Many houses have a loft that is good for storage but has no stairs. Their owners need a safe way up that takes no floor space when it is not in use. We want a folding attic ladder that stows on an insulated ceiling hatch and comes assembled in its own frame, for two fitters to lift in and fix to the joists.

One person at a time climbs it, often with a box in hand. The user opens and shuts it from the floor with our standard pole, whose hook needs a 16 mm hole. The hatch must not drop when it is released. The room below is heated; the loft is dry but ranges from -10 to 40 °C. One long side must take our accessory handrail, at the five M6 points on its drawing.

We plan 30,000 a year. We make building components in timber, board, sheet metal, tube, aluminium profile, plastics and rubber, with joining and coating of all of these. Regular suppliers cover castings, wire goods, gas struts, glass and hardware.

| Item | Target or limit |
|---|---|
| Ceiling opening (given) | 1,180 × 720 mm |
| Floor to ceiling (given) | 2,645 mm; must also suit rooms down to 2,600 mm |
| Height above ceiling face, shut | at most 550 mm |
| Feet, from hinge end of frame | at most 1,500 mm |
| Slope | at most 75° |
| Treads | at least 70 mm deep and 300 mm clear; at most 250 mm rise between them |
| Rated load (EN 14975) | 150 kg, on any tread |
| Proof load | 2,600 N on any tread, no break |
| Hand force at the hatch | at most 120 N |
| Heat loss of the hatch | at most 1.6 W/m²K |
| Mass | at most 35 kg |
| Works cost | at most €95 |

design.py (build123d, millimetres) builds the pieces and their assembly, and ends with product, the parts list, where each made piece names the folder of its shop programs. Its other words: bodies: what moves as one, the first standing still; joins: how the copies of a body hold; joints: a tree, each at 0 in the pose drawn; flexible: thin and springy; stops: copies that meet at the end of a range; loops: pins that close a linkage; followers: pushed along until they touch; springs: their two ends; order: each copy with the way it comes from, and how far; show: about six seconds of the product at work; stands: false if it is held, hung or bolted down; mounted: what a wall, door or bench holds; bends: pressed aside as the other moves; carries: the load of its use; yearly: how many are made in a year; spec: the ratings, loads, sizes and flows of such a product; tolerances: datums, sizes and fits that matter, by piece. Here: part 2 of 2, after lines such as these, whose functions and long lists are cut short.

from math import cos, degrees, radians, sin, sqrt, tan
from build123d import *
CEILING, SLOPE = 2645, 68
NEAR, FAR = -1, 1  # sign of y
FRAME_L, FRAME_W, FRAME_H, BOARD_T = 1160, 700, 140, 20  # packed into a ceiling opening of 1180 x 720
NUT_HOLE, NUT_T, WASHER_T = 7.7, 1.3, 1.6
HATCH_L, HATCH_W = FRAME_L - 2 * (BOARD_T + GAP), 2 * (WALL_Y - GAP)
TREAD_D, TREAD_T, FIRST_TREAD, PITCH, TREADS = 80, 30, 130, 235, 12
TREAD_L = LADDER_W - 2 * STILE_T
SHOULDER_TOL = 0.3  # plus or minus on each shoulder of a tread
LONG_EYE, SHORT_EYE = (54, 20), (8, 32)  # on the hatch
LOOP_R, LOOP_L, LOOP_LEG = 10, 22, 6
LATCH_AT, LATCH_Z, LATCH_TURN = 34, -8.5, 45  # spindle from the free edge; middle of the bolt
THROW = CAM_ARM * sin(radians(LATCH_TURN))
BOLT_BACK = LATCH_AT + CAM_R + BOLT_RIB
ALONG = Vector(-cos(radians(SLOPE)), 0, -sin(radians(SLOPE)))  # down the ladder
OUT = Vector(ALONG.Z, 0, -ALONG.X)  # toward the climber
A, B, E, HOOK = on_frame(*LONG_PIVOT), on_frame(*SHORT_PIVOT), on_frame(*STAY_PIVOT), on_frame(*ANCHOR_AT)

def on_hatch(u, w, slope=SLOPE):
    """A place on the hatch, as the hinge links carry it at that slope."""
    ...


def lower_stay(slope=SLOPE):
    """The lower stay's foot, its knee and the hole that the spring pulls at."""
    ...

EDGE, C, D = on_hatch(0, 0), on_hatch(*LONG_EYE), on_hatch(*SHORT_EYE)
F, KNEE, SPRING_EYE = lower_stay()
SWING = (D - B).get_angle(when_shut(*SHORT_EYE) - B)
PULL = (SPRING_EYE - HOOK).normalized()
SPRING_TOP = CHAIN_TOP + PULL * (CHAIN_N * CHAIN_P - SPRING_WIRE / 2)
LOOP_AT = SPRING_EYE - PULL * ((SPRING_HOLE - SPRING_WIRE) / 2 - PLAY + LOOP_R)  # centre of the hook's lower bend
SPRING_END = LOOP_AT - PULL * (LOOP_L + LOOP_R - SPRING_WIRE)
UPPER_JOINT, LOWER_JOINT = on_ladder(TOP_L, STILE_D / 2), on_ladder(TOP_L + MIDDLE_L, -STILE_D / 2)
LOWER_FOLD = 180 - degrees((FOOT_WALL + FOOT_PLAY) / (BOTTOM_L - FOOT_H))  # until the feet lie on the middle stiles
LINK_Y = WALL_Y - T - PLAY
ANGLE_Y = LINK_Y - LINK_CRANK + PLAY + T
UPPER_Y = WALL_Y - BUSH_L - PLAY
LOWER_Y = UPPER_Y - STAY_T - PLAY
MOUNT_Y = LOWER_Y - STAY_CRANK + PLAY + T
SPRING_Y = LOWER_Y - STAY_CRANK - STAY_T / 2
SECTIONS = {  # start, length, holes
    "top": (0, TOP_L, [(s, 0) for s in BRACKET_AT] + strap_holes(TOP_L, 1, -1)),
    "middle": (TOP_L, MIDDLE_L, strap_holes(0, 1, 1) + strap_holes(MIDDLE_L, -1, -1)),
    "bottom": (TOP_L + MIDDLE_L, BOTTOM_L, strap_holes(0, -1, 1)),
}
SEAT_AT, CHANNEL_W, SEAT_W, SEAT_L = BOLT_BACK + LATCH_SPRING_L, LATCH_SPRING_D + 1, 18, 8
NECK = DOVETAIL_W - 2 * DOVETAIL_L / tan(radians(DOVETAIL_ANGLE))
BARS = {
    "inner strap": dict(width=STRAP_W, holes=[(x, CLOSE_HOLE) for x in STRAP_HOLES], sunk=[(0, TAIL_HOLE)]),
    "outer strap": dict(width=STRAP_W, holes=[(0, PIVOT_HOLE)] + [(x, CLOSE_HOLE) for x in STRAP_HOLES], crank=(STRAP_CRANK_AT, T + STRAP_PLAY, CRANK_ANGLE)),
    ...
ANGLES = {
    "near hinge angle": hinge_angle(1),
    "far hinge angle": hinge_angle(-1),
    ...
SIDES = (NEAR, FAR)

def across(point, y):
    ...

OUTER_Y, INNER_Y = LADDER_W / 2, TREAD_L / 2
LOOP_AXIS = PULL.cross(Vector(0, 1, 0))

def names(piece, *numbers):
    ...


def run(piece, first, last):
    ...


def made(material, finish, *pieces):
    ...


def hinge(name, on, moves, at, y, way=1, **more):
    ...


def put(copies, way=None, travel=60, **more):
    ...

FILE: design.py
def both(piece, numbers, way, travel=40):
    """Steps for pairs of copies (near, far) that go in from outside (1) or inside (-1)."""
    return [put(names(piece, *[2 * n - 1 + i for n in numbers]), [0, way * side, 0], travel) for i, side in enumerate(SIDES)]


BLACK = "#26221f paint"
TEE_NUT = {"bought": "tee nut M6 x 12, four prongs, steel", "material": "mild steel", "finish": "zinc steel", "grams": 4.4,
           "threads": [{"male": False, "d": 6, "pitch": 1, "from": [0, 0, NUT_T - 12], "to": [0, 0, NUT_T]}]}

WASHER = {"bought": "large or penny washer ISO7093 M6, 18 x 1.6, zinc steel", "material": "mild steel", "finish": "zinc steel", "grams": 2.8}
RIVET = {"folder": "rivet", "material": "cold-heading steel C10C", "finish": "zinc steel", "set": True}
LONG_RIVET = {**RIVET, "folder": "stay_rivet"}
BOARDS = ["Near board-1", "Far board-1", "Hinge board-1", "Latch board-1"]
RAILS = ["Near rail-1", "Far rail-1"]
MEMBERS = ["Hinge rail-1", "Batten-1", "Batten-2", "Latch rail-1"]
FOAM = ["Rear foam-1", "Middle foam-1", "Front foam-1"]
HINGE_ANGLES = ["Near hinge angle-1", "Far hinge angle-1"]
STILES = {section: [f"Near {section} stile-1", f"Far {section} stile-1"] for section in SECTIONS}
NUT_PAIRS = {"top": (1, 2, 3, 4), "middle": (5, 6, 7, 8), "bottom": (9, 10)}
SIDE_NAMES = [(1, "near", NEAR), (2, "far", FAR)]
FOLDED = {"upper fold": 180, "lower fold": LOWER_FOLD}
AJAR, HALF_OPEN = 7, 37  # slopes of the hatch; the hooks have turned furthest when it is ajar
SPRING_LINK = {"slack": True, "holds_by": "load", "after": {**FOLDED, "close": (D - B).get_angle(on_hatch(*SHORT_EYE, HALF_OPEN) - B)}}


def drawn_in_line(slope):
    """The turns of chains and hooks, which the springs draw into line, with the hatch at that slope."""
    foot, knee, eye = lower_stay(slope)
    turns = {"chain": PULL.get_angle(eye - HOOK), "hook": (knee - foot).get_angle(HOOK - eye) - (KNEE - F).get_angle(-PULL)}
    return {f"{side} {link}": turn for _, side, _ in SIDE_NAMES for link, turn in turns.items()}


def section_steps(k, section):
    return [put(STILES[section]), *both("Tee nut", NUT_PAIRS[section], -1), put(run("Tread", 4 * k + 1, 4 * k + 4), [1, 0, 0], 110)]


def section_copies(k, section):
    return STILES[section] + run("Tread", 4 * k + 1, 4 * k + 4) + run("Tee nut", 2 * NUT_PAIRS[section][0] - 1, 2 * NUT_PAIRS[section][-1])


def riveted(group, side, layers):
    """Layers laid on one another from outside in."""
    return {"group": group, "steps": [put(layers[0]), *[put(layer, [0, -side, 0], 30) for layer in layers[1:]]]}


product = {
    "name": "Folding timber loft ladder",
    "yearly": 30000,
    "pieces": {
        **made("pine", "pine", *[c[:-2] for c in BOARDS + RAILS + MEMBERS + sum(STILES.values(), [])], "Tread", "Plug"),
        **made("MDF", "white paint", "Outer skin", "Inner skin"),
        **made("foam", "white foam", *[c[:-2] for c in FOAM]),
        **made("rubber EPDM", "#2b2826 rubber", "Long seal", "Short seal"),
        **made("structural steel S355", BLACK, *[name.capitalize() for name in [*BARS, *ANGLES]]),
        **made("steel DC01", BLACK, "Eye", "Face plate", "Strike plate"),
        **made("PA6-GF30", "black plastic", "Bolt", "Cam", "Rose"),
        **made("rubber EPDM", "#5a5556 rubber", "Foot"),
        **made("spring steel", "galvanised steel", "Spring", "Spring hook", "Latch spring"),
        **made("cold-heading steel C10C", "zinc steel", "Stay bush"),
        "Stop stud": {**RIVET, "folder": "stop_stud", "finish": "blackened steel"},
        "Strap rivet": LONG_RIVET, "Hinge rivet": RIVET, "Stay rivet": LONG_RIVET,
        "Tee nut": TEE_NUT, "Frame nut": TEE_NUT, "Sunk nut": TEE_NUT, "Bracket washer": WASHER, "Stay washer": WASHER,
        "Nail": {"bought": "nail 2 x 40, lost head 2.9, steel", "material": "mild steel wire", "finish": "bright steel", "grams": 1},
        "Spring pin": {"bought": "slotted spring pin ISO 8752 3 x 16, heavy duty, 6.32 kN", "material": "spring steel", "finish": "oiled spring steel", "grams": 0.5, "flexible": True},
        "Chain": {"bought": "link chain DIN5685-C 3 x 26, 4 links, 55 kg, zinc-plated", "material": "mild steel", "finish": "zinc steel", "grams": 15},
        "Strap screw": {"bought": "ISO7045 M6x30"}, "Bracket screw": {"bought": "ISO7045 M6x30"},
        "Frame screw": {"bought": "ISO7045 M6x16"}, "Stay screw": {"bought": "ISO7045 M6x30"},
        "Hatch screw": {"bought": "TAPPING 5.5x30"}, "Face screw": {"bought": "WOOD 3x16"}, "Strike screw": {"bought": "WOOD 3x16"}, "Foot screw": {"bought": "WOOD 4x20"},
    },
    "bodies": {
        "frame": BOARDS,
        "hatch": ["Outer skin-1", "Inner skin-1", *RAILS, *MEMBERS, *FOAM, *run("Long seal", 1, 2), *run("Short seal", 1, 2), "Face plate-1", *run("Face screw", 1, 2),
                  "Latch spring-1", *HINGE_ANGLES, *run("Hinge rivet", 5, 8), *run("Stay bracket", 1, 2), *run("Stay rivet", 3, 4), *run("Hatch screw", 1, 18),
                  *run("Ladder bracket", 1, 4), *run("Bracket washer", 1, 4), *run("Bracket screw", 1, 4),
                  *section_copies(0, "top"), *run("Outer strap", 1, 2), *run("Strap screw", 1, 4)],
        "middle": [*section_copies(1, "middle"), *run("Inner strap", 1, 2), *run("Strap rivet", 1, 2), *run("Outer strap", 3, 4), *run("Strap screw", 5, 12)],
        "bottom": [*section_copies(2, "bottom"), *run("Inner strap", 3, 4), *run("Strap rivet", 3, 4), *run("Strap screw", 13, 16), *run("Foot", 1, 2), *run("Foot screw", 1, 2)],
        "eye": ["Cam-1", "Rose-1", "Rose-2", "Eye-1", "Spring pin-1"],
        "bolt": ["Bolt-1"],
        **{f"{side} {piece.lower()}": [f"{piece}-{i}"] for i, side, _ in SIDE_NAMES for piece in ("Long link", "Short link", "Lower stay")},
        **{f"{side} {link}": [f"{piece}-{i}"] for i, side, _ in SIDE_NAMES for link, piece in (("chain", "Chain"), ("hook", "Spring hook"))},
        **{f"{side} upper stay": [f"{piece}-{i}" for piece in ("Upper stay", "Stop stud", "Stay rivet")] for i, side, _ in SIDE_NAMES},
    },
    "joins": [
        *[[a, b, "glue"] for a in BOARDS[:2] for b in BOARDS[2:]],
        *[[nail, BOARDS[n // 6], "press"] for n, nail in enumerate(run("Nail", 1, 12))],
        *[[nut, BOARDS[0], "press"] for nut in run("Frame nut", 1, 6)], ["Frame nut-7", BOARDS[1], "press"],
        *[[f"{piece}-{n + 1}", BOARDS[n % 2], how] for piece, how in (("Sunk nut", "press"), ("Plug", "glue")) for n in range(10)],
        *[[a, b, "glue"] for a in RAILS for b in MEMBERS],
        *[[a, b, "glue"] for a in ("Outer skin-1", "Inner skin-1") for b in RAILS + MEMBERS + FOAM],
        *[[seal, rail, "glue"] for seal, rail in zip(run("Long seal", 1, 2) + run("Short seal", 1, 2), RAILS + MEMBERS[::3])],
        ["Spring pin-1", "Eye-1", "press"],
        *[[f"Tread-{4 * k + n}", stile, "glue"] for k, section in enumerate(SECTIONS) for n in (1, 2, 3, 4) for stile in STILES[section]],
        *[[f"Tee nut-{2 * n - 1 + i}", STILES[section][i], "press"] for section in SECTIONS for n in NUT_PAIRS[section] for i in (0, 1)],
        *[[f"Strap rivet-{n}", f"Inner strap-{n}", "stake"] for n in (1, 2, 3, 4)],
        *[[pin, holder, "stake"] for i in (1, 2) for pin, holder in (
            (f"Hinge rivet-{i}", f"Hinge plate-{i}"), (f"Hinge rivet-{i + 2}", f"Hinge plate-{i}"),
            (f"Hinge rivet-{i + 4}", HINGE_ANGLES[i - 1]), (f"Hinge rivet-{i + 6}", HINGE_ANGLES[i - 1]),
            (f"Stay rivet-{i}", f"Upper stay-{i}"), (f"Stop stud-{i}", f"Upper stay-{i}"), (f"Stay rivet-{i + 2}", f"Stay bracket-{i}"))],
    ],

    "joints": [
        hinge("close", "frame", "near short link", B, -LINK_Y, -1, range=[0, SWING], after={**FOLDED, "eye": LATCH_TURN, **drawn_in_line(HALF_OPEN)},
              holds_by=["Bolt-1", "Strike plate-1"]),
        hinge("hatch", "near short link", "hatch", D, -ANGLE_Y),
        hinge("far short link", "frame", "far short link", B, LINK_Y),
        *[joint for _, side, s in SIDE_NAMES for joint in (
            hinge(f"{side} long link", "frame", f"{side} long link", A, s * LINK_Y),
            hinge(f"{side} stay", "frame", f"{side} upper stay", E, s * UPPER_Y),
            hinge(f"{side} knee", f"{side} upper stay", f"{side} lower stay", KNEE, s * LOWER_Y),
            hinge(f"{side} chain", "frame", f"{side} chain", HOOK, s * SPRING_Y, range=[0, drawn_in_line(0)["near chain"]], **SPRING_LINK),
            hinge(f"{side} hook", f"{side} lower stay", f"{side} hook", SPRING_EYE, s * SPRING_Y, range=[0, drawn_in_line(AJAR)["near hook"]], **SPRING_LINK))],
        hinge("upper fold", "hatch", "middle", UPPER_JOINT, -OUTER_Y, range=[0, 180], after={"lower fold": 160}, holds_by="hand"),
        hinge("lower fold", "middle", "bottom", LOWER_JOINT, -OUTER_Y, -1, range=[0, LOWER_FOLD], after={"upper fold": 45}, holds_by="hand"),
        {"name": "eye", "type": "hinge", "on": "hatch", "moves": "eye", "at": on_hatch(HATCH_L - LATCH_AT, LATCH_Z), "axis": OUT, "range": [-LATCH_TURN, LATCH_TURN]},
        {"name": "bolt", "type": "slide", "on": "hatch", "moves": "bolt", "at": on_hatch(HATCH_L, LATCH_Z), "axis": -ALONG, "range": [0, THROW]},
    ],
    "loops": [
        {"between": ["far short link", "hatch"], "at": across(D, ANGLE_Y), "axis": [0, 1, 0]},
        *[loop for _, side, s in SIDE_NAMES for loop in (
            {"between": [f"{side} long link", "hatch"], "at": across(C, s * ANGLE_Y), "axis": [0, 1, 0]},
            {"between": [f"{side} lower stay", "hatch"], "at": across(F, s * MOUNT_Y), "axis": [0, 1, 0]})],
    ],
    "followers": [{"joint": "bolt", "between": ["Bolt-1", "Cam-1"], "toward": -1}],
    "stops": [
        {"joint": "close", "at": 0, "between": ["Stop stud-1", "Lower stay-1"]},
        {"joint": "close", "at": SWING, "between": ["Short seal-2", "Latch board-1"]},
        {"joint": "upper fold", "at": 0, "between": ["Near top stile-1", "Near middle stile-1"]},
        {"joint": "upper fold", "at": 180, "between": ["Near top stile-1", "Near middle stile-1"]},
        {"joint": "lower fold", "at": 0, "between": ["Near middle stile-1", "Near bottom stile-1"]},
        {"joint": "lower fold", "at": LOWER_FOLD, "between": ["Near middle stile-1", "Foot-1"]},
        {"joint": "bolt", "at": 0, "between": ["Bolt-1", "Face plate-1"]},
        {"joint": "bolt", "at": THROW, "between": ["Bolt-1", "Latch rail-1"]},
    ],
    "bends": [[seal, board] for seal in run("Long seal", 1, 2) + run("Short seal", 1, 2) for board in BOARDS] + [["Short seal-2", "Strike plate-1"]],
    "springs": [
        *[{"copy": f"Spring-{i}", "from": [f"{side} chain", across(SPRING_TOP, s * SPRING_Y)], "to": [f"{side} hook", across(SPRING_END, s * SPRING_Y)]}
          for i, side, s in SIDE_NAMES],
        {"copy": "Latch spring-1", "from": ["hatch", on_hatch(HATCH_L - SEAT_AT, LATCH_Z)], "to": ["bolt", on_hatch(HATCH_L - BOLT_BACK, LATCH_Z)]},
    ],
    "order": [
        put(BOARDS[2:]), put(BOARDS[:1], [0, -1, 0]), put(BOARDS[1:2], [0, 1, 0]),
        put(run("Nail", 1, 6) + run("Frame nut", 1, 6), [0, -1, 0]), put(run("Nail", 7, 12) + ["Frame nut-7"], [0, 1, 0]),
        *both("Sunk nut", range(1, 6), 1), *both("Plug", range(1, 6), 1), *both("Stay bush", [1], -1),
        put(["Strike plate-1"], [1, 0, 0]), put(run("Strike screw", 1, 2), [1, 0, 0]),
        {"group": "bolt", "steps": [put(["Bolt-1"]), put(["Cam-1"], OUT)]},
        {"group": "hatch", "steps": [
            put(["Outer skin-1"]), put(RAILS, OUT), put(MEMBERS, OUT), put(FOAM, OUT),
            put(["Inner skin-1"], OUT), put(["Latch spring-1"], ALONG, 100), put(["@bolt"], ALONG, 80), put(["Face plate-1"], ALONG), put(run("Face screw", 1, 2), ALONG),
            put(["Rose-1"], OUT), put(["Rose-2"], -OUT), put(["Eye-1"], -OUT), put(["Spring pin-1"], [0, 1, 0]),
            *both("Long seal", [1], 1), put(["Short seal-1"], -ALONG), put(["Short seal-2"], ALONG)]},
        *[riveted(f"{side} hinge", s, [[f"Hinge plate-{i}", HINGE_ANGLES[i - 1]], [f"Long link-{i}", f"Short link-{i}"], names("Hinge rivet", i, i + 2, i + 4, i + 6)])
          for i, side, s in SIDE_NAMES],
        *[riveted(f"{side} stay", s, [[f"Upper stay-{i}", f"Stay bracket-{i}"], [f"Stop stud-{i}"], [f"Lower stay-{i}"], names("Stay rivet", i, i + 2)])
          for i, side, s in SIDE_NAMES],
        {"group": "hung hatch", "steps": [
            put(["@hatch"]), *[put([f"@{side} hinge"], OUT) for _, side, _ in SIDE_NAMES],
            put(run("Ladder bracket", 1, 4), OUT), put(run("Hatch screw", 1, 4) + run("Hatch screw", 11, 18), OUT)]},
        put(["@hung hatch"], [0, 0, -1], 200), *both("Spring anchor", [1], -1), *both("Frame screw", range(1, 6), -1, 200),
        *[put([f"@{side} stay"], path=[[0, -15 * s, 0], OUT * 60]) for _, side, s in SIDE_NAMES],
        *both("Stay washer", [1], -1), *both("Stay screw", [1], -1, 50), put(run("Hatch screw", 5, 10), OUT),
        *[riveted(f"straps {n}", -s, [[f"Inner strap-{n}"], [f"Outer strap-{n}"], [f"Strap rivet-{n}"]]) for n, s in enumerate(SIDES * 2, 1)],
        *[{"group": section, "steps": section_steps(k, section)} for k, section in enumerate(SECTIONS)],
        {"group": "ladder", "steps": [
            put(["@top"]), put(["@middle"], ALONG), put(["@bottom"], ALONG), *[put([f"@straps {n}"], [0, s, 0]) for n, s in enumerate(SIDES * 2, 1)],
            *both("Strap screw", range(1, 9), 1), put(run("Foot", 1, 2), ALONG), put(run("Foot screw", 1, 2), [0, 1, 0])]},
        put(["@ladder"], path=[OUT * 150, ALONG * 1200]), *both("Bracket washer", [1, 2], 1), *both("Bracket screw", [1, 2], 1),
        *[put([f"Spring hook-{i}"], turn={"at": across(LOOP_AT, s * SPRING_Y), "axis": LOOP_AXIS * -s, "angle": 90}, path=[[0, -s * LOOP_L / 2, 0], PULL * -30])
          for i, _, s in SIDE_NAMES],
        put(run("Chain", 1, 2), in_place="threaded"), *[put([f"Spring-{i}"], path=[[0, -40 * s, 0], OUT * 200]) for i, _, s in SIDE_NAMES],
    ],
    "show": [
        {"move": {"upper fold": 45}, "seconds": 0.6}, {"move": {"lower fold": LOWER_FOLD}, "seconds": 0.9}, {"move": {"upper fold": 180}, "seconds": 0.8},
        {"move": {"eye": LATCH_TURN}, "seconds": 0.2}, {"move": {"close": SWING, **drawn_in_line(0)}, "seconds": 1.2}, {"move": {"eye": 0}, "seconds": 0.3},
        {"move": {"eye": LATCH_TURN}, "seconds": 0.3}, {"move": {"close": 0, **drawn_in_line(SLOPE)}, "seconds": 1.2},
        {"move": {"upper fold": 45, "eye": 0}, "seconds": 0.8},
        {"move": {"lower fold": 0}, "seconds": 0.9}, {"move": {"upper fold": 0}, "seconds": 0.6},
    ],
    "carries": [{"on": ["Tread-7"], "newtons": 1500}],
    "spec": {"size": [None, FRAME_W, CEILING + FRAME_H], "grams": 29000,
             "work": [{"drive": "eye", "by": "hand", "out": "bolt", "travel": 9.5}]},
    "tolerances": {"Tread": {"datums": [[0, TREAD_T / 2, 0]],  # its shoulders set the width between the straps
                             "features": [{"at": [0, (NECK + TREAD_T) / 4, end * TREAD_L / 2], "place": SHOULDER_TOL} for end in (-1, 1)]}},
    "stands": False,
    "mounted": BOARDS,
}
